We install solar systems on houses and farm buildings. Beside each inverter we need a wall-mounted DC combiner box for one string of panels, delivered wired and tested.

1. Volume is 20,000 a year. The aim is €60 each, complete.
2. It serves one string of up to 1000 V DC and 15 A. It must fuse the positive pole with the 10 × 38 mm gPV links we stock, divert surges on both poles to earth, and switch off both poles under load.
3. The electrical devices must be replaceable with any make that fits the standard 35 × 7.5 mm rail (IEC 60715).
4. The string plugs in from below with the common 4 mm PV connector pair. Two output cables (4 mm², 5.7 mm across) and an earth wire (6 mm², 4.8 mm across) also enter from below.
5. It hangs outdoors in rain and sunlight at -20 to +40 °C, sealed to IP65.
6. Mounted, with its fixings and connectors, it must fit a space 290 mm wide, 270 mm high and 150 mm deep. It may weigh 2 kg at most, so that one person can hold it to the wall.
7. The installer fixes it from the front with 6 mm wall screws.
8. The front opens and shuts without tools, with one hand and no more than 60 N. It swings at least 150° and takes a padlock with a 5 mm shackle.
9. With the front open, the state of the surge protection can be read, but reaching the devices takes a second deliberate step. Fuse and surge elements change without tools.
10. It bears 60 N down on the free edge of the open front, and an 80 N push on anything else within reach.
11. The maker is a plastics moulder with an assembly bench. Its largest press closes with 250 t. It does no drilling or milling after moulding.

The designer's answer:

**What the brief comes down to**

Three load cases matter: foam pushing the door open for years, a hand on the open door, and a hand pressing inward. Three limits shape the box: 2 kg, 250 t of press force, and no machining.

**1. A moulded box, kept small**
- A 190 × 220 × 133 mm shell has about 0.19 m² of surface. In 1 mm steel it weighs 1.5 kg. The devices add 0.55 kg, so steel passes 2 kg before it has a rail or cover.
- A bought enclosure needs its entries drilled, which this maker does not do.
- I choose white, UV-stabilised PC V0 with 3 mm walls. It insulates, so only the rail needs earthing.
- At 40 MPa in the mould, the 195 × 225 mm door needs 1.76 MN, about 180 t. A door filling the allowed 290 × 270 mm would need about 320 t.

**2. One row of bought devices**
- Fuse holder, surge protector and rotary isolator are bought as type-tested units. Developing a 1000 V DC switch would not suit a €60 box.
- They are 18, 36 and 68 mm wide. With an 8 mm end stop the row is 130 mm long, on a 165 mm rail.
- Two rows need a second earthed rail, more height and longer wires, to save width that nobody asks for.
- Wires are 4 mm² and laid out for 15 A, or 3.75 A/mm². The fuse link is 20 A, the next size above 1.25 × 15 = 18.8 A. This reads 15 A as the design current, 1.25 times a short-circuit current of 12 A.

**3. The negative lead goes behind the rail**
- The string enters at the lower left, and the protector's negative terminal is at the top. The lead runs up the floor under the rail, so the front stays clear.
- The rail therefore stands 15 mm off the back. The 4.2 mm wire lies on the 3 mm floor, with 7.8 mm of air to the earthed rail.
- Two pairs of moulded jaws, 3.8 mm open, pinch the wire.

**4. A tongue that sinks into foam**
- A tongue on the base, 1.5 mm wide and 2.7 mm high, presses 2.6 mm into a 7.5 mm soft EPDM profile: 35 %. A rib in the door meets the base's flange and sets that depth.
- The foam runs about 760 mm. At 0.15 N/mm it pushes back with 115 N. About the hinge axis that is 115 × 104.5 / 200 = 60 N at the latch.
- No screw pierces the sealed space: every pilot is blind.
- Taking 6 W of loss, 0.15 m² of front and sides and 5 W/m²K, the rise is 8 K. Sun on the white front adds about 1000 W/m² × 0.042 m² × 0.3 = 13 W, or 17 K: 65 °C inside on a 40 °C day. A membrane breather evens out the pressure.

**5. An over-centre latch**
- With a plain snap, the hand must press about 60 N against the foam before it bends any hook. That uses up the 60 N allowed.
- A 12 mm link and a 90 mm wide lever draw the door shut instead. Shut, the link lies 24° past dead centre and rests on two ribs.
- The hook's seat is 36.5 mm from the lever's pin and the door's bead 37.5 mm, so the lever springs by 1 mm and keeps pulling. I estimate 95 N, and 55 to 135 N over the tolerances. Passing dead centre it springs by 1.8 mm, so the pull briefly reaches about 160 N, or 200 N at the strong end.
- Link and lever are moulded in the door's material, which serves the cost aim better than a bought stainless latch.

**6. Hinges outside the seal**
- Two hinges stand 127 mm apart, with 4 mm stainless pins. The axis lies beyond the flange, so the door passes 180°.
- 60 N at the padlock eye, 214 mm from the axis, gives 60 × 214 / 127 = 101 N sideways at each hinge. Gussets carry it into the walls.

**7. A clear hinged guard is the second step**
- A loose cover gets lost, and a screwed one needs a tool. A clear PC tray on two pivots shows the protector's windows while shut, and opens by pulling its spring catch free.
- It is 3 mm thick with a 19.5 mm deep rim. Its underside is 18.7 mm in front of the isolator's knob. I estimate that 80 N sinks its middle by about 5 mm.

**8. Lugs that turn out**
- Holes through the floor would break the seal. Four stainless lugs on the back turn out past hinges and latch, so the wall screws are driven from the front. Their holes lie on 236 × 126 mm.
- With the door at 90°, 60 N acts 327 mm from the wall. Each upper lug is pulled with 60 × 327 / 126 / 2 = 78 N if the box is stiff enough to share the load evenly, plus about 4 N from its weight. 80 N down on the edge of the guard, also at 90°, pulls harder: 80 × 283 / 126 / 2 = 90 N.

**How it is made at 20,000 a year**
- Base, door, link, lever, guard and pivots: injection moulded PC V0, with 1° of draft on the main walls. Slides form the cable entries and latch bores, so nothing is drilled.
- End stop: injection moulded PA6 V0, which bears the bending of its snap leg.
- Wall lugs: stamped 304 strip. Rail: roll formed, zinc-plated steel. Pins: drawn 304 wire, cut and grooved.
- Warning label: printed and die-cut PVC.
- Bought: the three devices, fuse link, PV connectors, M12 glands and breather, sealing washers and locknuts, foam profile, screws and E-clips.
- Wires: cut, stripped and crimped as three harnesses, then bent by hand.

**Order of assembly**
1. Screw on the wall lugs, turned in. Fit the connector housings, glands and breather, and tighten their locknuts.
2. Click in the two string contacts. Press the negative lead into its jaws, then screw the rail down over it.
3. Hook on fuse holder, protector and isolator. Clip on the end stop and clamp it.
4. Connect the wires, the negative link last, and tug each one.
5. Label the guard, slip the pivots on its trunnions and screw them down.
6. Press the foam into the door, hang the door, and fit pins and clips.
7. Join lever to link, and link to base.
8. Test polarity, continuity and insulation, the last with the surge cartridges out.

**Check against the brief**
The further spring asked for under 5 is not in the model below yet, and it holds up the release.
1. Volume: not shown. The processes chosen suit 20,000 / 250 = 80 boxes a day, but the bench's time to assemble, wire and test them has to be worked out. €60: not costed, and open until the devices are quoted. Bought devices, a moulded latch and moulding without machining serve it.
2. 1000 V: met by the ratings of devices, connectors and wires. 15 A: not shown at 65 °C, for which the makers' derating has to be checked. Fuse in the positive pole, protector and switch on both: met as wired. The isolator bought must be rated 1000 V with one pole in each conductor.
3. Standard rail: met for mounting. Another make's terminals may need wires of other lengths.
4. Entries: met. The glands take 3.5 to 6.5 mm.
5. IP65 and climate: missed by the weakest latches, and to be tested with the others. I estimate that the squeeze drops to about 25 % in the middle of the top and bottom edges. A latch at the weak end of its tolerances pulls 55 N, just under the foam's 60 N. The hook must spring further, so that even this latch outpulls the foam after years of creep; how far has to be worked out, as it costs hand force and bends the lever harder past dead centre, where it must not yield.
6. Size: met, at 258 × 245 × 137 mm with the lugs turned out. Mass: met, at 1.75 kg.
7. Fixing from the front: met, through 6.5 mm holes.
8. Swing: met, over 180°. Padlock: met, with 5.5 mm holes. Hand force: to be tested. I estimate 30 N to free the latch as drawn. The further spring asked for under 5 adds to that, and even the strongest latch must stay within 60 N.
9. Tool-free change: to be checked with the string's plugs. Reading and second step: met. Still open is that switching off also means opening the guard, and that fuse and protector stay live in daylight until the string is unplugged. So the guard bears a 90 × 40 mm label, below the knob and clear of the protector's windows. It gives the order that leaves both dead: switch off, unplug both poles of the string, and only then change fuse or surge cartridge. Those two come out by hand, but many PV plugs unlock only with a release tool. If the string's do, the tool-free change is missed. Before release the buyer must say whether that tool and a switch behind the guard will do; if not, the isolator must go ahead of fuse and protector, with its knob outside the guard.
10. Hand loads: to be tested. At 3 mm thick, the upper lugs would reach about 160 MPa, below yield, but only if they share the load evenly. One lug bearing it all would reach about 320 MPa, so they are 4 mm thick: 320 × (3/4)² = 180 MPa, for 1 mm more depth. With the push on the open guard it is 180 × 94 / 82 = 206 MPa, about the yield of 304, so the lugs must be thicker still unless the sharing is proved. The weak spot is the guard when wide open: I estimate that 100 N on its free edge reaches yield in the corner beside each pivot.
11. Press and machining: met, at about 180 t and with nothing drilled.

design.py (build123d, millimetres) builds the pieces and their assembly, and ends with product, the parts list, where each made piece names the folder of its shop programs. Its other words: bodies: what moves as one, the first standing still; joins: how the copies of a body hold; joints: a tree, each at 0 in the pose drawn; after: joints that move first; holds_by: the pair that keeps a setting, or hand, or load; stops: copies that meet at the end of a range; order: each copy with the way it comes from, and how far; show: about six seconds of the product at work; stands: false if it is held, hung or bolted down; mounted: what a wall, door or bench holds; comes_out: pulls right out; along: threaded on before the wire is fixed; limbs: a latch, tab or flap that bends as part of its piece; yearly: how many are made in a year; spec: the ratings, loads, sizes and flows of such a product; turn: leaves its place by turning; tools: tool points with their payload; harnesses: wires and cables with their ends, holds and runs, cut to length. Part 1 of 2:

FILE: design.py
from cmath import phase, rect
from math import acos, copysign, cos, degrees, radians, sin, tan

from build123d import *


# Box: X to the right, Y up, Z out of the wall
WIDTH, HEIGHT, CORNER_R, FLANGE_R = 190, 220, 13, 16
JOINT = 109  # from the wall to the face where base and door meet
WALL, DRAFT, PLAY = 3, 1, 0.25
SIDES = (1, -1)

# Rim and seal, as insets from the outline
ROOM_INSET, TONGUE_INSET, GROOVE_INSET, CROWN_INSET, SKIRT_INSET = 8, 5.25, 3.5, 6.5, -2.5
TONGUE_W, TONGUE_H = 1.5, 2.7
GASKET_W, GASKET_T = 5, 7.5
GASKET_GRIP = 0.25  # the free profile is so much wider than its groove on each side
SQUEEZE = 2.6  # on the door's stop; the foam then pushes back with 0.15 N a mm, 115 N in all
GASKET_Z = TONGUE_H - SQUEEZE
DOOR_DEPTH, DOOR_T, SKIRT_H, SKIRT_T, DRIP, LIP_W = 24, 3.5, 9, 1.7, 4, 1.5
RELIEF_Y, RELIEF_L = -10.5, 153  # the drip edge is cut back along latch and padlock
DOOR_RIB_Y = 76

# Inside of the base
POST_X, POST_Y, POST_Z, POST_PILOT = 83, 98, JOINT - 8, 10
LEDGE_X, LEDGE_L, LEDGE_Z = 85, 110, JOINT - 5
FIXING_X, FIXING_Y = 74, 63
FIXINGS = [(i * FIXING_X, j * FIXING_Y) for i in SIDES for j in SIDES]
SPARE_BOSSES = [(i * 21, FIXING_Y) for i in SIDES]
FLOOR_PADS = [(i * 23.5, i * 41) for i in SIDES]
BOSS_D, FIXING_H, SPARE_H, PAD_D = 9, 19, 9, 11
PILOT_LARGE, PILOT_SMALL, SCREW_L = 3.6, 2.5, 13  # for 4.2 and 2.9 tapping screws in PC

# Wall lugs, delivered turned in behind the box: the installer turns them out past hinges and latch and tightens them
WALL_LUG_L, WALL_LUG_W, WALL_LUG_T, WALL_HOLE = 44, 22, 4, 6.5
SUNK_D, SUNK_HOLE, SUNK_L = 8.4, 4.6, 16  # ISO 7050 ST4.2

# Hinges and padlock eye
PIN_D, PIN_FREE, PIN_POINT = 4, 4.2, 0.5
RING_D, RING_BORE, RING_T, GROOVE_W, RING_GAP = 7, 3.2, 0.6, 0.65, 0.9  # a DIN 6799 E-clip between two eyes keeps each pin in
HINGE_X, HINGE_Y, HINGE_R = -104.5, 63.5, 4.5
HINGE_L, KNUCKLE_L, HINGE_END = 74, 31, 4
FRONT_WINDOWS = [(17, 5), (30, 6)]  # distance from the hinge's middle, length
BACK_WINDOW = (23.25, 8)
STRIP_L = 2 * HINGE_Y + HINGE_L
HINGE_PIN_L = HINGE_L - HINGE_END - 1
HINGE_GUSSETS, GUSSET_T, GUSSET_Z = (17.5, 34), 2.5, 60  # behind the hinges
EYE_X, EYE_Y, EYE_END, EYE_W, EYE_D = 102, -75, 109.5, 21, 5.5
TIE_X, TIE_PITCH = WIDTH / 2 - 0.6, 6.5  # ribs in the skirt behind knuckles and eye
SKIRT_TIES = [(x, y + n * TIE_PITCH) for x, y, k in ((-TIE_X, HINGE_Y, 2), (-TIE_X, -HINGE_Y, 2), (TIE_X, EYE_Y, 1)) for n in range(-k, k + 1)]
DOOR_OPEN, DOOR_SWING = 105, 235  # on a flat wall the door meets the wall first

# Over-centre latch
LATCH_X, LATCH_Z = 102, JOINT - 14  # depth of the pivot
LUG_R, LUG_T, LUG_SPAN = 5, 5, 52
LINK_L, LINK_R, CHEEK_T = 12, 4, 6
LINK_W = LUG_SPAN - 2 * LUG_T - 2 * PLAY
LEVER_W, HOOK_W, LEVER_RIB_Y, LEVER_R = 90, 69, 41, 4
BARREL_L = LINK_W - 2 * (CHEEK_T + PLAY)
CORING_D, CORING_X, CORING_Z = 4, 4, 4.3  # hollows the barrel's web
LEVER_INSIDE = [(LUG_R, -10), (LUG_R, 15), (-12.8, 36.3), (-17.2, 32.3)]  # tail, knee, throat, tip
LEVER_OUTSIDE = [(LUG_R + 1, -10), (LUG_R + WALL, -8), (LUG_R + WALL, 16), (-11.3, 39.2), (-14.4, 39.2), (-17.8, 36.2)]
LEVER_PULL = 45  # the hook leaves its mould at this slant
BEAD_X, BEAD_Z, BEAD_R, BEAD_L = 95.75, SKIRT_H + 2.5, 1.5, 66
# The bead's seat in the hook falls 1 short, so the lever springs at its knee and draws the door onto its stop
SEAT_X, SEAT_Z, KNEE_X, KNEE_Z, HOOK_FLEX = -13, 34.1, 6, 13, 11
LINK_SHUT, LEVER_OPEN = 100, 34  # shut, the link lies 24 degrees past dead centre
LEVER_SHUT = -90 - LEVER_OPEN
# Shut, the link's cheeks rest on two ribs behind the flange
REST_X, REST_Y, REST_Z = LATCH_X + LINK_L * cos(radians(LINK_SHUT)) - LINK_R, 16.5, LATCH_Z - LINK_L * sin(radians(LINK_SHUT))

# Pins: length, and from the outer end to the middle of the clip's groove
HINGE_PIN = (HINGE_PIN_L, (HINGE_L - KNUCKLE_L + RING_GAP) / 2)
LINK_PIN = (LUG_SPAN, LUG_T + PLAY - RING_GAP / 2)
LEVER_PIN = (LINK_W, CHEEK_T + PLAY - RING_GAP / 2)

# Guard: a shallow tray that stands on the ledge and the right posts and rises into the door, depths
GUARD_T, GUARD_RIM, GUARD_D = 3, 2.5, 19.5
GUARD_H, GUARD_LEFT, GUARD_RIGHT, FINGERS_W = 197, -70.5, 83.5, 42
GUARD_TOP = LEDGE_Z + GUARD_D
AXIS_X, AXIS_Z = -77, (GUARD_TOP + JOINT + HINGE_R) / 2  # wide open, the pane lies on the door's knuckles
GUARD_OPEN, GUARD_SWING, CATCH_FREE = 100, 180, 6
PIVOT_Y, PIVOT_PITCH, PIVOT_W, PIVOT_T, PIVOT_R = 92.5, 11, 11, 4, 3.5
TRUNNION_D, CRANK_L, SPINE_L = 6, 25, 2 * PIVOT_Y - PIVOT_T - 4 * PLAY
SPINE_X, NOTCH_X, BRACE_L, BRACE_Z = AXIS_X - TRUNNION_D / 2 - PLAY, AXIS_X + 2, 60, 6
# The catch's nose lies deeper than the guard's axis, so it must spring past centre on the plain wall to come out
CATCH_W, CATCH_T, CATCH_DROP, TAB_H = 22, 2.5, 18, 5
NOSE_X = LEDGE_X - CATCH_DROP * tan(radians(DRAFT))
LABEL_W, LABEL_H, LABEL_R, LABEL_T, LABEL_AT = 90, 40, 2, 0.2, (20, -50)  # below the knob, clear of the status windows

# Rail, IEC 60715 TH 35-7.5, and the feet on it
RAIL_W, RAIL_H, RAIL_T, RAIL_TROUGH, RAIL_R = 35, 7.5, 1, 27, 0.8
RAIL_L, RAIL_SCREW_X, RAIL_HOLE = 165, 72, 5.3
RAIL_Z = 15  # leaves room for the screws and the negative wire
RAIL_FACE = RAIL_Z + RAIL_H
FOOT_W, FOOT_MOUTH, FOOT_SLOT, FOOT_DEPTH = 35.4, 32.6, 1.2, 5

# Rail devices, DIN 43880; Z from the rail's face
MODULE, SEAM, NOSE, SHOULDER, WIRE_Z = 18, 0.1, 45, 44, 24
CAGE_W, CAGE_L, CAGE_H, CLAMP_D, HEAD_Z = 8, 7, 11, 4, 36  # terminals
CAGE_T, FERRULE_D = 1.2, 3.2  # the screw clamps a ferrule on the cage's floor
HOLDER_WIRE_Z = 10  # the holder's terminals lie nearer the rail, so its short link slants and bends wider
SLIDE_W = 9  # rail catches
HOLDER_X, HOLDER_H, HOLDER_D, HOLDER_SCREW_Y = -76, 78, 60, 30
CARRIER_PIVOT, CARRIER_OPEN, CARRIER_R, LAMP_Y = (0, -20, 55), 45, 41.6, -5  # open, both caps are out of their clips
FUSE_D, FUSE_L, FUSE_CAP, FUSE_Y, FUSE_Z = 10.3, 38, 9.5, -5.5, 36  # IEC 60269-6
CLIP_Y, CLIP_Z, CLIP_W, CLIP_T = 16.5, FUSE_Z - 9, 5, 0.7
SPD_X, SPD_H, SPD_D, SPD_SCREW_Y = HOLDER_X + 1.5 * MODULE, 90, 66, 33
FLAG_Y = 17.5
SOCKET_Z, BLADE_Y = 18, 16
ISOLATOR_W, ISOLATOR_H, ISOLATOR_D, POLE_PITCH, POLE_Y = 68, 76, 60, 16.5, 26
ISOLATOR_X = SPD_X + MODULE + ISOLATOR_W / 2
KNOB_D, KNOB_H, KNOB_NOSE, KNOB_TAIL, LOCK_X = 33, 19, -20.5, 23.5, 16.5
OFF_TICK, ON_TICK = (-23, 0), (0, 18.5)
HOLDER_TERMINALS = [(0, j * HOLDER_SCREW_Y) for j in SIDES]
SPD_TERMINALS = [(-MODULE / 2, SPD_SCREW_Y), (MODULE / 2, SPD_SCREW_Y), (MODULE / 2, -SPD_SCREW_Y)]
ISOLATOR_TERMINALS = [((i - 1.5) * POLE_PITCH, j * POLE_Y) for j in SIDES for i in range(4)]
FACE_SCREWS = [(i * POLE_PITCH, j * 18.5) for i in SIDES for j in SIDES]
VENTS = [(i * POLE_PITCH, j * 33) for i in SIDES for j in SIDES]
STOP_W, STOP_H, STOP_D = 8, 47, 22
STOP_SCREW_Y, STOP_SCREW_L, STOP_PILOT, STOP_WELL_D, STOP_GRIP = 8, 16, 2.3, 6.2, 8
LEG_T, LEG_L = 2.5, 12.5  # the stop's lower hook springs over the lip
STOP_X = ISOLATOR_X + (ISOLATOR_W + STOP_W) / 2

# Cable entries, IEC 60423 M12 x 1.5
GLAND_D, GLAND_HOLE, GLAND_PITCH = 12, 12.3, 60
THREAD_SHORT, THREAD_LONG, LOCKNUT_T = 9, 12, 5
GLAND_AF, GLAND_H, GLAND_BORE, SEAL_D = 15, 21, 7.8, 9.8  # outside the box
PV_D, PV_SHOULDER, PV_MOUTH, PV_PIN, PV_PIN_L = 18.8, 5, 28, 4, 18  # PV panel connectors, 4 mm system
CONTACT_D, CONTACT_BARB, CRIMP_BORE, CRIMP_L, CRIMP_Z = 5, 0.4, 3, 7, 3 - THREAD_LONG  # their crimp contacts
FRONT_ROW, BACK_ROW = 48, 22
INLETS = [(-GLAND_PITCH, FRONT_ROW), (-GLAND_PITCH, BACK_ROW)]
OUTLETS = [(0, FRONT_ROW), (GLAND_PITCH, FRONT_ROW), (GLAND_PITCH, BACK_ROW)]
ENTRY_HOLES = INLETS + OUTLETS + [(0, BACK_ROW)]  # the last takes the breather

# Wiring: fine-stranded tinned copper, insulated for 1000 V DC and 105 C; it bears a fuse link of 20 A at most
VOLTS, AMPS, WIRE_MM2, WIRE_D = 1000, 15, 4, 4.2
LOWER_BEND_Y, UPPER_BEND_Y = -86, -54  # of the two leads from the inlets
FUSE_LOOP_Y, RETURN_Y = 61, 52  # crowns of the short link and of the negative lead
ARCH_FOOT, ARCH_H = 42, 21  # the long links to the isolator
ARCH_LEAN = 7  # red leans back and black forward, so that they cross without touching
# Behind the protector, two pairs of jaws pinch the negative lead on the floor, clear of the earthed rail
LEAD_X, LEAD_Z = SPD_X + 2, WALL + WIRE_D / 2
JAW_Y, JAW_T, JAW_L, JAW_TOP, JAW_GAP = 25, 1.8, 6, RAIL_Z - 1, WIRE_D - 0.4

CUT = Mode.SUBTRACT
ORIGIN = [(0, 0)]


def block(w, h, z0, z1, r=0, at=ORIGIN, taper=DRAFT, mode=Mode.ADD):
    """A block with corners r that narrows from z0 to z1."""
    with BuildPart(mode=Mode.PRIVATE) as one:
        with BuildSketch(Plane.XY.offset(z0)):
            RectangleRounded(w, h, r) if r else Rectangle(w, h)
        extrude(amount=z1 - z0)
        if taper:
            draft(one.faces().sort_by(Axis.Z)[1:-1], Plane((0, 0, z0), z_dir=(0, 0, z1 - z0)), taper)
    with Locations(*at):
        add(one.part, mode=mode)


def slab(w, h, z0, z1, r=0, at=ORIGIN, mode=Mode.ADD):
    """A block without draft."""
    block(w, h, z0, z1, r, at, 0, mode)


def outline(inset, z0, z1, taper=DRAFT, mode=Mode.ADD, r=CORNER_R):
    """A block that follows the box's outline."""
    block(WIDTH - 2 * inset, HEIGHT - 2 * inset, z0, z1, r - inset, taper=taper, mode=mode)


def boss(d, z0, z1, at=ORIGIN, taper=0, mode=Mode.ADD):
    with BuildSketch(Plane.XY.offset(z0), mode=Mode.PRIVATE) as circles:
        with Locations(*at):
            Circle(d / 2)
    extrude(circles.sketch, z1 - z0, taper=taper, mode=mode)


def lug(profile, width, ys, parting, slant=0, mode=Mode.ADD):
    """An XZ profile made wide along Y, its ends drafted both ways from Z = parting."""
    with BuildPart(mode=Mode.PRIVATE) as one:
        extrude(profile.sketch, width, both=True)
        with BuildSketch(Plane.YZ.rotated((0, slant, 0))):
            tip = width / 2 / tan(radians(DRAFT))
            Polygon((-width / 2, parting), (0, parting - tip), (width / 2, parting), (0, parting + tip), align=None)
        extrude(amount=WIDTH, both=True, mode=Mode.INTERSECT)
    with Locations(*[(0, y) for y in ys]):
        add(one.part, mode=mode)


def gussets(corners, ys, width=2, parting=0):
    """Thin ribs with these XZ corners."""
    with BuildSketch(Plane.XZ, mode=Mode.PRIVATE) as rib:
        Polygon(*corners, align=None)
    lug(rib, width, ys, parting)


def cheeks(span, thickness):
    """Width and Y of two eyes; the upper one is thinner, to leave room for its pin's clip."""
    return [(width, j * (span - width) / 2) for j, width in zip(SIDES, (thickness + PLAY - RING_GAP, thickness))]


def bore(d, length, at, mode=CUT):
    """Cylinders along Y."""
    with Locations(*at):
        Cylinder(d / 2, length, rotation=(90, 0, 0), mode=mode)


def root_fillet(part, z, r):
    """Rounds the corner where a wall stands on the flat ring at this height."""
    fillet(part.faces().filter_by_position(Axis.Z, z - 0.01, z + 0.01)[0].inner_wires().edges(), r)


def hinge_ys(offset):
    return [i * HINGE_Y + j * offset for i in SIDES for j in SIDES]


def padlock_eye(inset, z0, z1):
    with BuildPart(mode=Mode.PRIVATE) as eye:
        block(2 * EYE_W, EYE_W, z0, z1, 10, [(EYE_END - EYE_W, EYE_Y)])
        split(bisect_by=Plane.YZ.offset(WIDTH / 2 - inset - 1))
        boss(EYE_D, min(z0, z1), max(z0, z1), [(EYE_X, EYE_Y)], mode=CUT)
    add(eye.part)


def tub(grow):
    """The room in the base (grow = 0), or its outside (grow = WALL)."""
    x, y = WIDTH / 2 - ROOM_INSET, HEIGHT / 2 - ROOM_INSET
    with BuildPart(mode=Mode.PRIVATE) as shape:
        outline(ROOM_INSET - grow, JOINT, WALL - grow)
        fillet(shape.edges().group_by(Axis.Z)[0], 2.5 + grow)
        for w, h, top, at in (
            (17, 17, LEDGE_Z - grow, [(x, j * y) for j in SIDES]),  # corner posts
            (26, 38, POST_Z - grow, [(-x, j * y) for j in SIDES]),  # posts under the guard's pivots
            (20, LEDGE_L, LEDGE_Z - grow, [(LEDGE_X + 10, 0)]),  # ledge for the guard
        ):
            block(w - 2 * grow, h - 2 * grow, top, -1, 4 - grow, at, -DRAFT, CUT)
    return shape.part


def make_base():
    with BuildPart() as base:
        add(tub(WALL))
        outline(0, JOINT, JOINT - WALL, r=FLANGE_R)  # flange
        root_fillet(base, JOINT - WALL, 1.5)
        block(8, STRIP_L - 2, JOINT, JOINT - WALL, at=[(HINGE_X + HINGE_R + 4.75, 0)])  # hinge strip
        block(8, LINK_W - 2, JOINT, JOINT - WALL, at=[(LATCH_X - LINK_R - 4, 0)])  # land under the door's bead
        padlock_eye(0, JOINT, JOINT - WALL)
        outline(TONGUE_INSET, JOINT, JOINT + TONGUE_H)  # sealing tongue
        outline(TONGUE_INSET + TONGUE_W, JOINT + TONGUE_H, JOINT, mode=CUT)
        fillet(base.edges().group_by(Axis.Z)[-1], 0.6)
        with BuildSketch(Plane.XZ, mode=Mode.PRIVATE) as hinge:
            with Locations((HINGE_X, JOINT)):
                Circle(HINGE_R)
                Rectangle(13, WALL, align=(Align.MIN, Align.MAX))
        lug(hinge, (HINGE_L - KNUCKLE_L) / 2, hinge_ys((HINGE_L + KNUCKLE_L) / 4), JOINT)
        with BuildSketch(Plane.XZ, mode=Mode.PRIVATE) as latch:
            with Locations((LATCH_X, LATCH_Z)):
                Circle(LUG_R)
                Polygon((-15, -8), (1.5, -4.7), (3, 3.9), (-8, 12), (-15, 12), align=None)
        for width, y in cheeks(LUG_SPAN, LUG_T):
            lug(latch, width, [y], JOINT)
        with BuildSketch(Plane.XZ, mode=Mode.PRIVATE) as rest:  # stops the link; the lever's tail swings under its slant
            with Locations((REST_X, REST_Z)):
                rise, lean = JOINT - WALL - REST_Z, tan(radians(DRAFT))
                Polygon((rise * lean, rise), (-9, rise), (-9, 6), (-0.6, -1), (-lean, -1), align=None)
        lug(rest, WALL, [j * REST_Y for j in SIDES], JOINT)
        wall_x = ROOM_INSET - WIDTH / 2
        gussets([(wall_x, JOINT - WALL), (HINGE_X, JOINT - WALL), (wall_x, GUSSET_Z)],
                [y for at in HINGE_GUSSETS for y in hinge_ys(at)], GUSSET_T, JOINT)
        pivot_screws = [(-POST_X, j * PIVOT_Y + k * PIVOT_PITCH / 2) for j in SIDES for k in SIDES]
        posts = ((POST_Z, pivot_screws), (LEDGE_Z, [(POST_X, j * POST_Y) for j in SIDES]))
        for top, screws in posts:  # bosses under the posts' tops
            block(6.5, 6.5, top, top - POST_PILOT - 2, 3, screws)
        add(tub(0), mode=CUT)
        with BuildSketch(Plane.XZ, mode=Mode.PRIVATE) as ramp:  # leads the guard's catch over the ledge
            with Locations((LEDGE_X, LEDGE_Z)):
                Polygon((1.9, 0), (-0.5, 0), (-0.5, -6), align=None)
        lug(ramp, CATCH_W + 3, [0], JOINT, mode=CUT)

        # Bosses and screw holes; each is blind, so the room stays sealed
        rail_screws = [(i * RAIL_SCREW_X, 0) for i in SIDES]
        boss(BOSS_D, WALL, RAIL_Z, rail_screws, DRAFT)
        block(2, RAIL_TROUGH - 4, WALL, RAIL_Z, at=rail_screws)
        boss(BOSS_D, WALL, SPARE_H, SPARE_BOSSES, DRAFT)
        boss(PILOT_LARGE, WALL - 0.8, RAIL_Z, rail_screws + SPARE_BOSSES, mode=CUT)
        boss(PAD_D, WALL, WALL + 1, FLOOR_PADS, DRAFT)
        block(19, 15, WALL, WALL + 1, 4, [(x + copysign(2, x), y) for x, y in FIXINGS])  # fixing pads
        boss(BOSS_D, WALL, FIXING_H, FIXINGS, DRAFT)
        boss(PILOT_LARGE, 0, FIXING_H - WALL, FIXINGS, mode=CUT)  # for the wall lugs
        for top, screws in posts:
            boss(PILOT_SMALL, top - POST_PILOT, top, screws, mode=CUT)
        block(1.5, 12, RAIL_FACE + 3, WALL, at=[(HOLDER_X - MODULE / 2 - 0.75, 0)], taper=-DRAFT)  # left stop of the row
        with BuildPart(mode=Mode.PRIVATE) as jaw:  # rounded, to lead the wire in
            block(JAW_T, JAW_L, WALL, JAW_TOP, 0.8)
            fillet(jaw.edges().group_by(Axis.Z)[-1], 0.5)
        with Locations((LEAD_X, 0)):
            with GridLocations(JAW_GAP + JAW_T, 2 * JAW_Y, 2, 2):
                add(jaw.part)
        fillet(base.edges(Select.LAST).group_by(Axis.Z)[0], 0.6)

        # Pin bores and cable entries
        bore(PIN_FREE, HINGE_L - HINGE_END, [(HINGE_X, j * (HINGE_Y + HINGE_END / 2 + PLAY), JOINT) for j in SIDES])
        for offset, length in FRONT_WINDOWS:
            block(PIN_FREE, length, JOINT, JOINT + HINGE_R, at=[(HINGE_X, y) for y in hinge_ys(offset)], taper=-DRAFT, mode=CUT)
        offset, length = BACK_WINDOW
        block(PIN_FREE, length, JOINT, JOINT - HINGE_R, at=[(HINGE_X, y) for y in hinge_ys(offset)], taper=-DRAFT, mode=CUT)
        bore(PIN_FREE, LUG_SPAN, [(LATCH_X, 0, LATCH_Z)])
        bore(GLAND_HOLE, 4 * WALL, [(x, ROOM_INSET - HEIGHT / 2, z) for x, z in ENTRY_HOLES])
    return base.part


def gasket_groove(grow=0):
    floor = GASKET_Z + GASKET_T
    with BuildPart(mode=Mode.PRIVATE) as groove:
        outline(GROOVE_INSET - grow, 0, floor)
        outline(GROOVE_INSET + GASKET_W + grow, 0, floor, -DRAFT, CUT)
        fillet(groove.edges().group_by(Axis.Z)[-1], 1.5)
    return groove.part


def make_door():
    hollow = SKIRT_H - WALL
    with BuildPart() as door:
        outline(SKIRT_INSET, 0, SKIRT_H, r=FLANGE_R)
        fillet(door.edges().group_by(Axis.Z)[-1], 1.5)
        outline(SKIRT_INSET, 0, -DRIP, r=FLANGE_R)  # drip edge, over the base's flange
        block(20, RELIEF_L, -DRIP, 0, at=[(WIDTH / 2, RELIEF_Y)], mode=CUT)
        block(20, STRIP_L + 2, -DRIP, 0, at=[(-WIDTH / 2, 0)], mode=CUT)
        outline(CROWN_INSET, SKIRT_H, DOOR_DEPTH)
        fillet(door.edges().group_by(Axis.Z)[-1], 5)
        root_fillet(door, SKIRT_H, 3)
        outline(GROOVE_INSET + GASKET_W + LIP_W, 0, DOOR_DEPTH - DOOR_T, mode=CUT)
        fillet(door.edges(Select.LAST).group_by(Axis.Z)[-1], 2)
        with BuildPart(mode=CUT):  # hollow of the skirt; the rib that stays meets the flange and limits the squeeze
            outline(SKIRT_INSET + SKIRT_T, -DRIP, hollow, r=FLANGE_R)
            outline(GROOVE_INSET - LIP_W, hollow, 0, mode=CUT)
        add(gasket_groove(), mode=CUT)
        block(4, 1.5, hollow, 0.5, at=SKIRT_TIES)
        padlock_eye(SKIRT_INSET, 0, WALL)
        x = WIDTH / 2 - SKIRT_INSET - 1
        gussets([(x, WALL), (x + 5, WALL), (x, WALL + 3.5)], [EYE_Y + j * (EYE_W / 2 - 2) for j in SIDES])
        x = WIDTH / 2 - CROWN_INSET - 1
        gussets([(x, SKIRT_H), (x + 7, SKIRT_H), (x + 2.5, SKIRT_H + 9), (x, SKIRT_H + 9)], [j * DOOR_RIB_Y for j in SIDES])
        gussets([(HINGE_X, WALL), (-WIDTH / 2 - 1.5, WALL), (-WIDTH / 2 - 1.5, SKIRT_H - 1), (-x, SKIRT_H - 1), (-x, DOOR_DEPTH - 4)],
                [y for at, y in SKIRT_TIES if at < 0])  # brace the knuckles
        with BuildSketch(Plane.XZ, mode=Mode.PRIVATE) as bead:  # the latch hooks over it
            with Locations((BEAD_X, BEAD_Z)):
                Circle(BEAD_R)
                Rectangle(2 * BEAD_R, 4.2, align=(Align.CENTER, Align.MAX))
        lug(bead, BEAD_L, [0], 0)
        with BuildSketch(Plane.XZ, mode=Mode.PRIVATE) as knuckle:
            with Locations((HINGE_X, 0)):
                Circle(HINGE_R)
                Rectangle(8, 4, align=(Align.MIN, Align.MIN))
        lug(knuckle, KNUCKLE_L - PLAY - RING_GAP, [j * (HINGE_Y + (PLAY - RING_GAP) / 2) for j in SIDES], 0)
        bore(PIN_FREE, HEIGHT, [(HINGE_X, 0, 0)])
    return door.part


def make_gasket():
    with BuildPart() as gasket:
        add(gasket_groove(GASKET_GRIP))
        split(bisect_by=Plane.XY.offset(GASKET_Z))
    return gasket.part


def make_pin(length, groove):
    """Z = 0 is the middle of the groove."""
    with BuildPart() as pin:
        boss(PIN_D, groove - length, groove)
        chamfer(pin.edges().filter_by(GeomType.CIRCLE), PIN_POINT)
        Cylinder(PIN_D, GROOVE_W, mode=CUT)
        Cylinder(RING_BORE / 2, 2 * RING_T)
    return pin.part


def make_hinge_pin():
    return make_pin(*HINGE_PIN)


def make_link_pin():
    return make_pin(*LINK_PIN)


def make_lever_pin():
    return make_pin(*LEVER_PIN)


def make_latch_link():
    with BuildPart() as link:
        with BuildSketch(Plane.XZ, mode=Mode.PRIVATE) as cheek:
            with Locations((LINK_L / 2, 0)):
                SlotCenterToCenter(LINK_L, 2 * LINK_R)
        for width, y in cheeks(LINK_W, CHEEK_T):
            lug(cheek, width, [y], 0)
            for k in SIDES:  # cored between the pins
                block(4, 2.5, k * LINK_R, k * 1, 1, [(LINK_L / 2, y)], mode=CUT)
        bore(2 * LINK_R, LINK_W - CHEEK_T, ORIGIN, Mode.ADD)
        bore(PIN_FREE, LINK_W, [(0, 0), (LINK_L, 0)])
    return link.part


def make_latch_lever():
    """Drawn with its tail along Z, about its pin."""
    with BuildPart() as lever:
        with BuildSketch(Plane.XZ, mode=Mode.PRIVATE) as plate:
            Polygon(*LEVER_OUTSIDE[:4], *LEVER_INSIDE[2::-1], align=None)
            fillet(plate.vertices().filter_by_position(Axis.Y, 0, 20), 8)
        extrude(plate.sketch, LEVER_W / 2, both=True)
        with BuildSketch(Plane.XZ, mode=Mode.PRIVATE) as hook:
            Polygon(*LEVER_OUTSIDE[3:], *LEVER_INSIDE[:1:-1], align=None)
        lug(hook, HOOK_W, [0], 30, LEVER_PULL)
        with BuildSketch(Plane.XZ, mode=Mode.PRIVATE) as rib:
            Polygon((LUG_R, 17), LEVER_INSIDE[2], (-9.3, 30.8), (-4, 15), align=None)
        lug(rib, 2, [j * LEVER_RIB_Y for j in SIDES], 30, LEVER_PULL)
        with BuildSketch(Plane.XZ, mode=Mode.PRIVATE) as barrel:
            Circle(LEVER_R)
            Polygon((-2.85, 2.75), (2.4, -3.1), (6, -0.8), (6, 12.2), align=None)
        lug(barrel, BARREL_L, [0], 13, LEVER_PULL)
        with BuildPart(mode=CUT):
            bore(CORING_D, BARREL_L, [(CORING_X, 0, CORING_Z)], Mode.ADD)
            split(bisect_by=Plane.YZ.offset(LUG_R), keep=Keep.BOTTOM)
        bore(PIN_FREE, LINK_W, ORIGIN)
    return lever.part


def under_guard():
    """The room under the guard's rim, which rises to the axis beside the pivots."""
    axis = AXIS_Z - LEDGE_Z
    with BuildPart(mode=Mode.PRIVATE) as room:
        with BuildSketch(Plane.XZ):
            Polygon((-WIDTH, -JOINT), (WIDTH, -JOINT), (WIDTH, 0), (GUARD_LEFT + 4, 0), (GUARD_LEFT + 1, axis), (-WIDTH, axis), align=None)
        extrude(amount=HEIGHT, both=True)
    return room.part


def make_guard():
    """Z = 0 is the foot of the rim."""
    axis, pane = AXIS_Z - LEDGE_Z, GUARD_D - GUARD_T
    with BuildPart() as guard:
        for wall, top, mode in ((0, GUARD_D, Mode.ADD), (GUARD_RIM, pane, CUT)):
            block(WIDTH - 2 * wall, GUARD_H - 2 * wall, 0, top, 4.5 - wall, [(GUARD_RIGHT - WIDTH / 2, 0)], mode=mode)
            fillet(guard.edges(Select.LAST).group_by(Axis.Z)[-1], 3.5 - wall)
        block(WIDTH, HEIGHT, axis, GUARD_D, at=[(SPINE_X - WIDTH / 2, 0)], taper=-DRAFT, mode=CUT)
        block(40, 40, axis, GUARD_D, 1, [(GUARD_LEFT - 20, j * (SPINE_L / 2 + 20)) for j in SIDES], -DRAFT, CUT)  # room for the pivots
        block(12, 8, axis, GUARD_D, 2, [(NOTCH_X - 6, y) for _, y in HOLDER_TERMINALS], -DRAFT, CUT)  # way for a screwdriver
        add(under_guard(), mode=CUT)
        block(TRUNNION_D, CRANK_L, axis, GUARD_D, at=[(AXIS_X, j * (SPINE_L - CRANK_L) / 2) for j in SIDES])
        length = CRANK_L + PIVOT_T
        bore(TRUNNION_D, length, [(AXIS_X, j * (PIVOT_Y + (PIVOT_T - length) / 2), axis) for j in SIDES], Mode.ADD)
        # Ribs stiffen the hinge edge and carry each trunnion's load into the rim
        block(GUARD_T, SPINE_L - 2, GUARD_D, GUARD_D + TAB_H, at=[(NOTCH_X + 2, 0)])
        gussets([(AXIS_X, pane), (AXIS_X, axis - 2), (GUARD_LEFT + 4, BRACE_Z), (AXIS_X + CRANK_L, BRACE_Z), (AXIS_X + BRACE_L, pane)],
                [j * (SPINE_L / 2 - 2) for j in SIDES], GUARD_RIM, pane)
        block(GUARD_RIM, 9, pane, BRACE_Z + 0.5, at=[(GUARD_LEFT + 6, j * PIVOT_Y) for j in SIDES])
        block(4.5, FINGERS_W, 0, GUARD_T, 1, [(LEDGE_X - 0.75, 0)])  # fingers that rest on the ledge
        block(9, CATCH_W + 10, pane, 0, 2, [(GUARD_RIGHT - 5, 0)])  # the rim runs on behind the catch
        block(18, CATCH_W + 5, 0, pane, 1, [(LEDGE_X + 0.5, 0)], mode=CUT)
        with BuildSketch(Plane.XZ, mode=Mode.PRIVATE) as catch:  # spring leg with a nose and its lead-in
            x, tip = GUARD_RIGHT - 0.3, -CATCH_DROP - 5
            Polygon((x - 0.1, pane), (x - CATCH_T, pane), (x - CATCH_T + 0.4, tip), (x - CATCH_T + 1.4, tip),
                    (NOSE_X, -CATCH_DROP), (x + 0.3, 4 - CATCH_DROP), align=None)
        lug(catch, CATCH_W, [0], GUARD_D)
        block(2, CATCH_W + 8, GUARD_D, GUARD_D + TAB_H, at=[(GUARD_RIGHT - 4.5, 0)])  # finger grip
        block(5, 1.5, GUARD_D, GUARD_D + TAB_H, at=[(GUARD_RIGHT - 6.5, j * (CATCH_W / 2 + 3.5)) for j in SIDES])
    return guard.part


def make_pivot():
    """A bearing of the guard, between its two screws."""
    x, z = AXIS_X + POST_X, AXIS_Z - POST_Z
    foot_w = PIVOT_R + x + PIVOT_W / 2
    with BuildPart() as pivot:
        block(foot_w, PIVOT_PITCH + 2 * PIVOT_R - 1, 0, PIVOT_T, PIVOT_R, [(foot_w / 2 - PIVOT_R, 0)])
        block(PIVOT_W, PIVOT_T, 0, z + PIVOT_W / 2, at=[(x, 0)])
        fillet(pivot.edges().filter_by(Axis.Y).group_by(Axis.Z)[-1], 4.5)
        bore(TRUNNION_D + PLAY, PIVOT_T, [(x, 0, z)])
        boss(3.2, 0, PIVOT_T, [(0, k * PIVOT_PITCH / 2) for k in SIDES], mode=CUT)
    return pivot.part


def make_wall_lug():
    """Z = 0 lies on the box's back."""
    with BuildPart() as strap:
        with BuildSketch():
            with Locations((WALL_LUG_L / 2, 0)):
                SlotCenterToCenter(WALL_LUG_L, WALL_LUG_W)
        extrude(amount=WALL_LUG_T)
        boss(WALL_HOLE, 0, WALL_LUG_T, [(WALL_LUG_L, 0)], mode=CUT)
        with Locations((0, 0, WALL_LUG_T)):
            CounterSinkHole(SUNK_HOLE / 2, SUNK_D / 2, counter_sink_angle=90)
    return strap.part


def make_label():
    """Printed with a warning triangle and the steps: switch off, unplug both poles of the string, only then change fuse or cartridge."""
    with BuildPart() as label:
        slab(LABEL_W, LABEL_H, 0, LABEL_T, LABEL_R)
    return label.part


def make_rail():
    with BuildPart() as rail:
        with BuildSketch(Plane.YZ) as hat:
            web, lip = RAIL_TROUGH / 2, RAIL_H - RAIL_T
            outer, inner = [(web, 0), (web - RAIL_T, RAIL_H)], [(web, lip), (web - RAIL_T, RAIL_T)]
            Polygon((0, 0), outer[0], inner[0], (RAIL_W / 2, lip), (RAIL_W / 2, RAIL_H), outer[1], inner[1], (0, RAIL_T), align=None)
            for corners, radius in ((outer, RAIL_R + RAIL_T), (inner, RAIL_R)):
                fillet([hat.vertices().sort_by_distance(c)[0] for c in corners], radius)
            mirror(about=Plane.YZ)
        extrude(amount=RAIL_L / 2, both=True)
        boss(RAIL_HOLE, 0, RAIL_T, [(i * RAIL_SCREW_X, 0) for i in SIDES], mode=CUT)
    return rail.part


def make_end_stop():
    """Z runs along the rail, Y out from its face."""
    with BuildPart() as stop:
        with BuildSketch(mode=Mode.PRIVATE) as side:
            with Locations((0, (STOP_D - FOOT_DEPTH) / 2)):
                RectangleRounded(STOP_H, STOP_D + FOOT_DEPTH, 2)
            with Locations((0, STOP_D)):
                Rectangle(4, 10, mode=CUT)  # marker slot
                with GridLocations(STOP_H, 0, 2, 1):
                    RectangleRounded(18, 12, 2, mode=CUT)
        with BuildSketch():
            add(side.sketch)
            y, hook = FOOT_W / 2, FOOT_MOUTH / 2  # IEC 60715 foot, with a lead-in on both hooks
            half = [(y, 0), (y, -FOOT_SLOT), (hook, -FOOT_SLOT), (hook, -FOOT_SLOT - 0.5), (y + 0.3, -FOOT_DEPTH)]
            Polygon(*half[::-1], *[(-u, v) for u, v in half], align=None, mode=CUT)
            with Locations((-y, 0)):  # slots free the sprung leg, and leave a toe for the screwdriver
                Rectangle(1.5, LEG_L, align=(Align.MIN, Align.MIN), mode=CUT)
            with Locations((-y - LEG_T, -2)):
                Rectangle(STOP_W, LEG_L + 2, align=(Align.MAX, Align.MIN), mode=CUT)
        extrude(amount=STOP_W / 2, taper=DRAFT)
        with BuildSketch(Plane.XY.offset(1)):  # coring
            add(side.sketch)
            offset(amount=-2)
            with Locations((STOP_SCREW_Y, 0), (-y - 1.5, 0)):
                Rectangle(10, 2 * STOP_D, mode=CUT)
            with Locations((0, 2)):
                Rectangle(STOP_H, STOP_D, align=(Align.CENTER, Align.MAX), mode=CUT)
        extrude(amount=STOP_W / 2, mode=CUT)
        slab(1.6, FOOT_DEPTH + 1, 1, STOP_W / 2, at=[((STOP_H + FOOT_W) / 4, 0)], mode=CUT)
        mirror(about=Plane.XY)
        bore(STOP_PILOT, 2 * STOP_D, [(STOP_SCREW_Y, STOP_D)])
        with BuildSketch(Plane.XZ.offset(-STOP_D)):
            with Locations((STOP_SCREW_Y, 0)):
                Circle(STOP_WELL_D / 2)
        extrude(amount=STOP_D - STOP_GRIP, taper=DRAFT, mode=CUT)
    return stop.part


# Bought parts

def cross_recess(d, top):
    for w, h in ((0.55 * d, 0.14 * d), (0.14 * d, 0.55 * d)):
        slab(w, h, top, top - 0.25 * d, mode=CUT)


def make_screw(d, length, head_d, head_h):
    with BuildPart() as screw:
        boss(head_d, 0, head_h)
        fillet(screw.edges().group_by(Axis.Z)[-1], head_h / 2)
        cross_recess(head_d, head_h)
        boss(d, 0.8 * d - length, 0)
        with Locations((0, 0, 0.4 * d - length)):
            Cone(0.1 * d, d / 2, 0.8 * d)
    return screw.part


def make_lug_screw():
    with BuildPart() as screw:
        with BuildSketch(Plane.XZ):
            r, head = 2.1, SUNK_D / 2
            Polygon((0, 0), (0, -SUNK_L), (0.4, -SUNK_L), (r, 3.4 - SUNK_L), (r, r - head), (head, 0), align=None)
        revolve(axis=Axis.Z)
        cross_recess(SUNK_D, 0)
    return screw.part


def make_pin_clip():
    with BuildPart() as clip:
        boss(RING_D, 0, RING_T)
        boss(RING_BORE, 0, RING_T, mode=CUT)
        slab(RING_D, 0.85 * RING_BORE, 0, RING_T, at=[(RING_D / 2, 0)], mode=CUT)
    return clip.part


def make_terminal(level=WIRE_Z):
    with BuildPart() as terminal:
        slab(CAGE_W, CAGE_L, level - CAGE_H / 2, level + CAGE_H / 2)
        slab(CAGE_W - 2 * CAGE_T, CAGE_L, level - FERRULE_D / 2, level + FERRULE_D, mode=CUT)
        boss(CLAMP_D, level + FERRULE_D / 2, HEAD_Z)
        boss(1.5 * CLAMP_D, HEAD_Z, HEAD_Z + 3)
        fillet(terminal.edges().group_by(Axis.Z)[-1], 1)
        cross_recess(1.5 * CLAMP_D, HEAD_Z + 3)
    return terminal.part


def make_rail_catch(reach):
    """The sprung slide of a device's foot, with a lead-in and a screwdriver slot."""
    with BuildPart() as catch:
        with BuildSketch(Plane.YZ):
            tip = -FOOT_MOUTH / 2
            Polygon((tip, -RAIL_T), (-reach, -RAIL_T), (-reach, -FOOT_DEPTH), (tip - 2, -FOOT_DEPTH), (tip, -RAIL_T - 0.5), align=None)
        extrude(amount=SLIDE_W / 2, both=True)
        slab(6, 1.5, 0, -FOOT_DEPTH, at=[(0, 2.5 - reach)], mode=CUT)
    return catch.part


def device_openings(terminals, well_d, catch_x, level=WIRE_Z):
    """Rail foot, catch guide, and each terminal's room, screw well and wire mouth."""
    with BuildSketch(Plane.YZ, mode=Mode.PRIVATE) as foot:  # IEC 60715: a fixed hook above, a lead-in below
        y, hook = FOOT_W / 2, FOOT_MOUTH / 2
        Polygon((-y, 0), (y, 0), (y, -FOOT_SLOT), (hook, -FOOT_SLOT), (hook, -FOOT_SLOT - 0.5),
                (y, -FOOT_DEPTH), (-y - 1.5, -FOOT_DEPTH), (-y, -RAIL_T), align=None)
    extrude(foot.sketch, ISOLATOR_W, both=True, mode=CUT)
    slab(SLIDE_W, SPD_H, -RAIL_T, -FOOT_DEPTH, at=[(catch_x, -SPD_H / 2)], mode=CUT)
    mouths = [(x, y + copysign(CAGE_L, y)) for x, y in terminals]
    slab(CAGE_W, 3 * CAGE_L, level - CAGE_H / 2, level + CAGE_H / 2, at=mouths, mode=CUT)
    boss(CLAMP_D, level, SHOULDER, terminals, mode=CUT)
    boss(well_d, HEAD_Z, SPD_D, terminals, mode=CUT)


def make_window():
    with BuildPart() as window:
        with BuildSketch():
            Ellipse(4.7, 3)
        extrude(amount=-1)
        slab(11, 7, -1, -1.5)  # flange
    return window.part


def window_and_grip(y, top):
    """The oval window's seat, and the curved groove under it."""
    with Locations((0, y, top)):
        add(make_window(), mode=CUT)
    with BuildSketch(Plane.XY.offset(top), mode=Mode.PRIVATE) as groove:
        with BuildLine(mode=Mode.PRIVATE):
            arc = CenterArc((0, y), 9, 220, 100)
        SlotArc(arc, 1)
    extrude(groove.sketch, -0.5, dir=(0, 0, 1), mode=CUT)


def make_fuse_clips():
    """Jaws on both caps of the fuse, each with a strap to its terminal"""
    seat, tail = FUSE_D - 0.3, HOLDER_SCREW_Y - CAGE_L / 2  # the fuse spreads the jaws
    strap = HOLDER_WIRE_Z + CAGE_H / 2 - CLIP_T
    with BuildPart() as clips:
        for j in SIDES:
            y = FUSE_Y + j * CLIP_Y
            for grow, mode in ((CLIP_T, Mode.ADD), (0, CUT)):
                bore(seat + 2 * grow, CLIP_W, [(0, y, FUSE_Z)], mode)
                slab(6 + 2 * grow, CLIP_W, CLIP_Z + CLIP_T - grow, FUSE_Z, at=[(0, y)], mode=mode)
            slab(6, CLIP_T, strap, CLIP_Z, at=[(0, y + j * CLIP_T / 2)])
            slab(6, tail - j * y, strap, strap + CLIP_T, at=[(0, (j * tail + y) / 2)])
        split(bisect_by=Plane.XY.offset(FUSE_Z + 2), keep=Keep.BOTTOM)
    return clips.part


def make_fuse_holder():
    with BuildPart() as holder:
        slab(MODULE - SEAM, HOLDER_H, -FOOT_DEPTH, SHOULDER, 0.5)
        slab(MODULE - SEAM, NOSE, SHOULDER, HOLDER_D - 2.3)
        fillet(holder.edges().group_by(Axis.Z)[-1].sort_by(Axis.Y)[0], 2.4)
        with BuildSketch(Plane.YZ):  # carrier's room
            with Locations(CARRIER_PIVOT[1:]):
                Circle(CARRIER_R)
            Polygon((-26, CLIP_Z), (NOSE, CLIP_Z), (NOSE, HOLDER_D), (-23, HOLDER_D), (-23, SHOULDER - 1), (-26, SHOULDER - 1),
                    align=None, mode=Mode.INTERSECT)
            with Locations((FUSE_Y, FUSE_Z)):
                Rectangle(FUSE_L + 1.5, FUSE_Z - CLIP_Z, align=(Align.CENTER, Align.MAX))
        extrude(amount=7.2, both=True, mode=CUT)
        slab(12, 3, SHOULDER, HOLDER_WIRE_Z, at=[(0, j * HOLDER_H / 2) for j in SIDES], mode=CUT)
        with Locations(CARRIER_PIVOT):
            Cylinder(1.1, MODULE, rotation=(0, 90, 0), mode=CUT)
        slab(8, 4, SHOULDER, -FOOT_DEPTH, at=[(0, -HOLDER_H / 2)], mode=CUT)  # way to the catch
        device_openings(HOLDER_TERMINALS, 6.5, 0, HOLDER_WIRE_Z)
        add(make_fuse_clips(), mode=CUT)
    return holder.part


def make_fuse_carrier():
    with BuildPart() as carrier:
        with BuildSketch(Plane.YZ):  # a ring round the fuse between the clips, and a toe under its end
            Polygon((-22, 58), (-22, 42), (-25.7, 42), (-25.7, 39.2), (-13, 39.2), (-13, 29.5), (-2, 29.5), (-2, 39.2),
                    (14, 39.2), (14, 58), align=None)
        extrude(amount=7, both=True)
        bore(FUSE_D + 0.2, FUSE_L + 3, [(0, FUSE_Y + 1.5, FUSE_Z)])
        with Locations(CARRIER_PIVOT):
            with GridLocations(15, 0, 2, 1):
                Cylinder(1, 2.5, rotation=(0, 90, 0))
        slab(MODULE - SEAM, NOSE, HOLDER_D - 2, HOLDER_D, 0.5)
        window_and_grip(LAMP_Y, HOLDER_D)
    return carrier.part


def make_fuse():
    with BuildPart() as fuse:
        bore(FUSE_D - 0.3, FUSE_L, ORIGIN, Mode.ADD)
        bore(FUSE_D, FUSE_CAP, [(0, j * (FUSE_L - FUSE_CAP) / 2) for j in SIDES], Mode.ADD)
    return fuse.part


def cartridge_plugs(x, mode):
    slab(8, 1.5, SOCKET_Z, SOCKET_Z - 10, at=[(x, j * BLADE_Y) for j in SIDES], mode=mode)


def make_earth_spring():
    """Runs from the protector's earth terminal to its foot, and presses on the rail's lip"""
    with BuildPart() as spring:
        with BuildSketch(Plane.YZ):
            y, top, lip, t = -SPD_SCREW_Y, WIRE_Z - CAGE_H / 2, 1.5 - RAIL_W / 2, 0.8
            Polygon((y, top), (y, 2), (lip - 4, 2), (lip - 1, -0.2), (lip + 1, -0.2),
                    (lip + 1, t - 0.2), (lip - 0.8, t - 0.2), (lip - 3.8, 2 + t), (y + t, 2 + t), (y + t, top), align=None)
        extrude(amount=CAGE_W / 2, both=True)
    return spring.part


def make_spd_base():
    with BuildPart() as spd:
        slab(2 * MODULE - SEAM, SPD_H, -FOOT_DEPTH, SHOULDER, 0.5)
        slab(2 * MODULE, NOSE + SEAM, SOCKET_Z, SHOULDER, mode=CUT)
        for i in SIDES:
            cartridge_plugs(i * MODULE / 2, CUT)
        slab(13, 8, SHOULDER, SHOULDER - 6, at=[(x, copysign(SPD_H / 2, y)) for x, y in SPD_TERMINALS], mode=CUT)
        slab(1.5, 14, SHOULDER, SOCKET_Z, at=[(0, SPD_H / 2)], mode=CUT)  # creepage slot
        slab(MODULE + 4, 8, SHOULDER, -FOOT_DEPTH, at=[(-MODULE / 2, -SPD_H / 2)], mode=CUT)
        slab(8, 17, SHOULDER, -FOOT_DEPTH, 1, [(-MODULE / 2, -SPD_H / 2)], CUT)  # way to the catch
        device_openings(SPD_TERMINALS, 7.5, -MODULE / 2)
        with Locations((MODULE / 2, 0)):
            add(make_earth_spring(), mode=CUT)
        slab(CAGE_W + 0.5, 17, 0, 4, at=[(MODULE / 2, 10 - SPD_SCREW_Y)], mode=CUT)  # room for it to bend
    return spd.part


def make_spd_cartridge():
    with BuildPart() as cartridge:
        slab(MODULE - SEAM, NOSE, SOCKET_Z, SPD_D)
        chamfer(cartridge.edges().group_by(Axis.Z)[-1], 0.5)
        cartridge_plugs(0, Mode.ADD)
        window_and_grip(FLAG_Y, SPD_D)
    return cartridge.part

def make_isolator():
    with BuildPart() as body:
        slab(ISOLATOR_W - 3, ISOLATOR_H, -FOOT_DEPTH, SHOULDER, 1.5)
        slab(ISOLATOR_W - SEAM, NOSE + 1, -FOOT_DEPTH, SHOULDER + 8, 1)
        slab(ISOLATOR_W - 6, NOSE - 3, SHOULDER, ISOLATOR_D, 3)  # face cover
        fillet(body.edges().group_by(Axis.Z)[-1], 1)
        slab(8, 3, SHOULDER, -FOOT_DEPTH, at=[(0, -ISOLATOR_H / 2)], mode=CUT)  # way to the catch
        device_openings(ISOLATOR_TERMINALS, 8.5, 0)
        boss(6.4, ISOLATOR_D - 2.5, ISOLATOR_D, FACE_SCREWS, mode=CUT)
        boss(2, ISOLATOR_D - 11, ISOLATOR_D, FACE_SCREWS, mode=CUT)
        boss(8.1, ISOLATOR_D - 10, ISOLATOR_D, mode=CUT)
        boss(12.2, ISOLATOR_D - 10.1, ISOLATOR_D - 7.9, mode=CUT)
        slab(5.5, 2.2, SHOULDER, SHOULDER - 10, at=VENTS, mode=CUT)
        slab(9, 6, SHOULDER, SHOULDER - 1.5, at=[(0, ISOLATOR_H / 2)], mode=CUT)
        slab(25, 3, -FOOT_DEPTH, WIRE_Z / 2, at=[(0, ISOLATOR_H / 2)])  # heel of the foot
        slab(3, 0.6, ISOLATOR_D, ISOLATOR_D - 0.3, at=[OFF_TICK], mode=CUT)
        slab(0.6, 2.5, ISOLATOR_D, ISOLATOR_D - 0.3, at=[ON_TICK], mode=CUT)
    return body.part


def make_lock_slide():
    with BuildPart() as slide:
        slab(14.5, 11, KNOB_H - 8, KNOB_H + 0.3, 1.5, [(LOCK_X, 0)])
        fillet(slide.edges().group_by(Axis.Z)[-1], 0.8)
    return slide.part


def make_knob():
    with BuildPart() as knob:
        boss(KNOB_D, 0, 6)
        fillet(knob.edges().group_by(Axis.Z)[-1], 2)
        with BuildSketch() as grip:
            Polygon((KNOB_NOSE, -4.5), (KNOB_TAIL, -8.5), (KNOB_TAIL, 8.5), (KNOB_NOSE, 4.5), align=None)
            fillet(grip.vertices(), 3)
        extrude(amount=KNOB_H)
        fillet(knob.edges().group_by(Axis.Z)[-1], 1.2)
        boss(8, -10, 0)
        boss(12, -10, -8)  # driver, trapped under the cover
        add(make_lock_slide(), mode=CUT)
    return knob.part


def hexagon(across, z0, z1):
    with BuildSketch(Plane.XY.offset(z0), mode=Mode.PRIVATE) as flats:
        RegularPolygon(across / 2, 6, major_radius=False)
        fillet(flats.vertices(), 1)
    extrude(flats.sketch, z1 - z0)


# Cable entries: Z = 0 is the wall's outside

def make_gland():
    with BuildPart() as gland:
        boss(GLAND_D, -THREAD_SHORT, 14)
        hexagon(GLAND_AF, 1, 5)
        boss(GLAND_BORE, -THREAD_SHORT, 14, mode=CUT)
        boss(SEAL_D, 10, 14, mode=CUT)
    return gland.part


def make_gland_seal():
    """A membrane shuts it until the cable goes in."""
    with BuildPart() as seal:
        boss(SEAL_D, 10, 15)
        boss(SEAL_D, 15, 19, taper=12)
        boss(6.5, 11, 19, mode=CUT)
    return seal.part


def make_dome_nut():
    with BuildPart() as nut:
        boss(GLAND_AF - 0.5, 13, GLAND_H)
        fillet(nut.edges().group_by(Axis.Z)[-1], 3)
        hexagon(GLAND_AF, 7.5, 15)
        boss(GLAND_D, 7.5, 16.5, mode=CUT)
        boss(SEAL_D, 15, GLAND_H, taper=12, mode=CUT)  # the cone closes the seal on the cable
    return nut.part


def make_breather():
    with BuildPart() as vent:
        boss(GLAND_D, -THREAD_SHORT, 1)
        hexagon(17, 1, 6)
        boss(7, -THREAD_SHORT, 2, mode=CUT)  # ends at the membrane
        bore(2, 20, [(0, 0, 3.5)])
    return vent.part


def make_pv_contact(socket):
    """A crimp barrel, a barb that locks it in its housing, and a pin or the tube that takes it."""
    with BuildPart() as contact:
        boss(CONTACT_D, CRIMP_Z, PV_SHOULDER + PV_PIN_L if socket else PV_SHOULDER)
        boss(CRIMP_BORE, CRIMP_Z, CRIMP_Z + CRIMP_L, mode=CUT)
        Cone(CONTACT_D / 2 + CONTACT_BARB, CONTACT_D / 2, 3)  # sprung lances
        boss(PV_PIN, PV_SHOULDER, PV_SHOULDER + PV_PIN_L, mode=CUT if socket else Mode.ADD)
    return contact.part


def pv_body(socket):
    boss(GLAND_D, -THREAD_LONG, 1)
    boss(PV_D, 1, PV_SHOULDER)
    boss(CONTACT_D + 2, -THREAD_LONG, CRIMP_Z, mode=CUT)
    boss(CONTACT_D, CRIMP_Z, 0, mode=CUT)
    add(make_pv_contact(socket), mode=CUT)


def make_pv_female():
    with BuildPart() as plug:
        boss(8, PV_SHOULDER, PV_SHOULDER + 22.5)
        boss(9.2, PV_SHOULDER, PV_SHOULDER + 4.5)  # with its O-ring
        boss(PV_PIN + 0.4, PV_SHOULDER, PV_SHOULDER + 22.5, mode=CUT)
        with BuildSketch(Plane.XZ):  # latch arms
            with Locations((6.3, PV_SHOULDER)):
                Polygon((0, 0), (1.3, 0), (1.3, 9), (2.3, 9), (1, 13), (0, 13), align=None)
            mirror(about=Plane.YZ)
        extrude(amount=2, both=True)
        pv_body(True)
    return plug.part


def make_pv_male():
    with BuildPart() as plug:
        boss(PV_D, PV_MOUTH - 8.8, PV_MOUTH)  # ears with a window for each latch arm
        slab(PV_D, 7, PV_SHOULDER, PV_MOUTH, mode=Mode.INTERSECT)
        slab(16, 4.4, PV_SHOULDER, PV_MOUTH, mode=CUT)
        boss(12, PV_SHOULDER, PV_MOUTH)
        boss(8.1, PV_SHOULDER, PV_MOUTH, mode=CUT)
        boss(9.7, PV_MOUTH - 5, PV_MOUTH, mode=CUT)
        pv_body(False)
    return plug.part


def make_gland_washer():
    with BuildPart() as washer:
        boss(17, 0, 1)
        boss(GLAND_D, 0, 1, mode=CUT)
    return washer.part


def make_locknut():
    with BuildPart() as nut:
        hexagon(17, -WALL - LOCKNUT_T, -WALL)
        boss(GLAND_D, -WALL - LOCKNUT_T, -WALL, mode=CUT)
    return nut.part


# Places
BOX = Pos(0, 0, HEIGHT / 2 + 22) * Rot(90, 0, 0)
UPRIGHT = Rot(-90, 0, 0)
DOOR = BOX * Pos(HINGE_X, 0, JOINT) * Rot(0, -DOOR_OPEN, 0) * Pos(-HINGE_X, 0, 0)
LINK = BOX * Pos(LATCH_X, 0, LATCH_Z)
LEVER = LINK * Pos(LINK_L, 0, 0)
HOLDER, SPD, ISOLATOR, STOP = (BOX * Pos(x, 0, RAIL_FACE) for x in (HOLDER_X, SPD_X, ISOLATOR_X, STOP_X))
CARTRIDGES = [SPD * Pos(-i * MODULE / 2, 0, 0) for i in SIDES]
PIVOTS = [BOX * Pos(-POST_X, j * PIVOT_Y, POST_Z) for j in SIDES]
PINS = [*[BOX * Pos(HINGE_X, j * (STRIP_L / 2 - HINGE_PIN[1]), JOINT) * Rot(-90 * j, 0, 0) for j in SIDES],
        *[place * Pos(0, length / 2 - groove, 0) * UPRIGHT for place, (length, groove) in ((LINK, LINK_PIN), (LEVER, LEVER_PIN))]]
WALL_LUGS = [BOX * Pos(x, y, 0) * Rot(180, 0, 180 if x > 0 else 0) for x, y in FIXINGS]
ENTRIES = [BOX * Pos(x, ROOM_INSET - WALL - HEIGHT / 2 + (JOINT - z) * tan(radians(DRAFT)), z) * Rot(90 + DRAFT, 0, 0)
           for x, z in ENTRY_HOLES]
ENTRY_WAY = ENTRIES[0].z_axis.direction
WIRE_LEVEL, HOLDER_LEVEL = RAIL_FACE + WIRE_Z, RAIL_FACE + HOLDER_WIRE_Z
PLUS_X, MINUS_X = SPD_X - MODULE / 2, SPD_X + MODULE / 2
RIGHT, UP, DOWN, FRONT, BACK = [1, 0, 0], [0, 0, 1], [0, 0, -1], [0, -1, 0], [0, 1, 0]

# Finishes and bought units
WHITE, GREY, RED, BLACK = "#f0f0f0 plastic", "#c4c5c6 plastic", "#b01822 plastic", "black plastic"
HOLDER_UNIT = "DIN rail fuse holder 10 x 38, 1-pole, 1000 V DC 32 A"
SPD_UNIT = "DIN rail surge protector type 2, 2-pole, 1000 V DC 40 kA"
ISOLATOR_UNIT = "DIN rail rotary isolator switch, 4-pole, 1000 V DC 32 A"
GLAND_UNIT = "cable gland M12 x 1.5, thread 10 long, cable 3.5 to 6.5 mm, nylon, IP68"
PV_FEMALE, PV_MALE = (f"PV panel connector, {kind}, M12, 1000 V DC 30 A, IP68" for kind in ("female", "male"))
CARRIER, KNOB = ["Fuse carrier-1", "Carrier window-1"], ["Knob-1", "Lock slide-1"]


def point(place, x=0, y=0, z=0):
    return list((place * Pos(x, y, z)).position)


def copies(name, count):
    return [f"{name}-{n + 1}" for n in range(count)]


def made(folder, material, finish):
    return {"folder": folder, "material": material, "finish": finish}


def bought(name, material, finish, grams, **more):
    return {"bought": name, "material": material, "finish": finish, "grams": grams, **more}


def thread(male, z0, z1, d=GLAND_D, pitch=1.5):
    return [{"male": male, "d": d, "pitch": pitch, "from": [0, 0, z0], "to": [0, 0, z1]}]


def hinge(body, on, at, axis, travel, **more):
    return {"name": body, "type": "hinge", "on": on, "moves": body, "at": at, "axis": axis, "range": travel, **more}
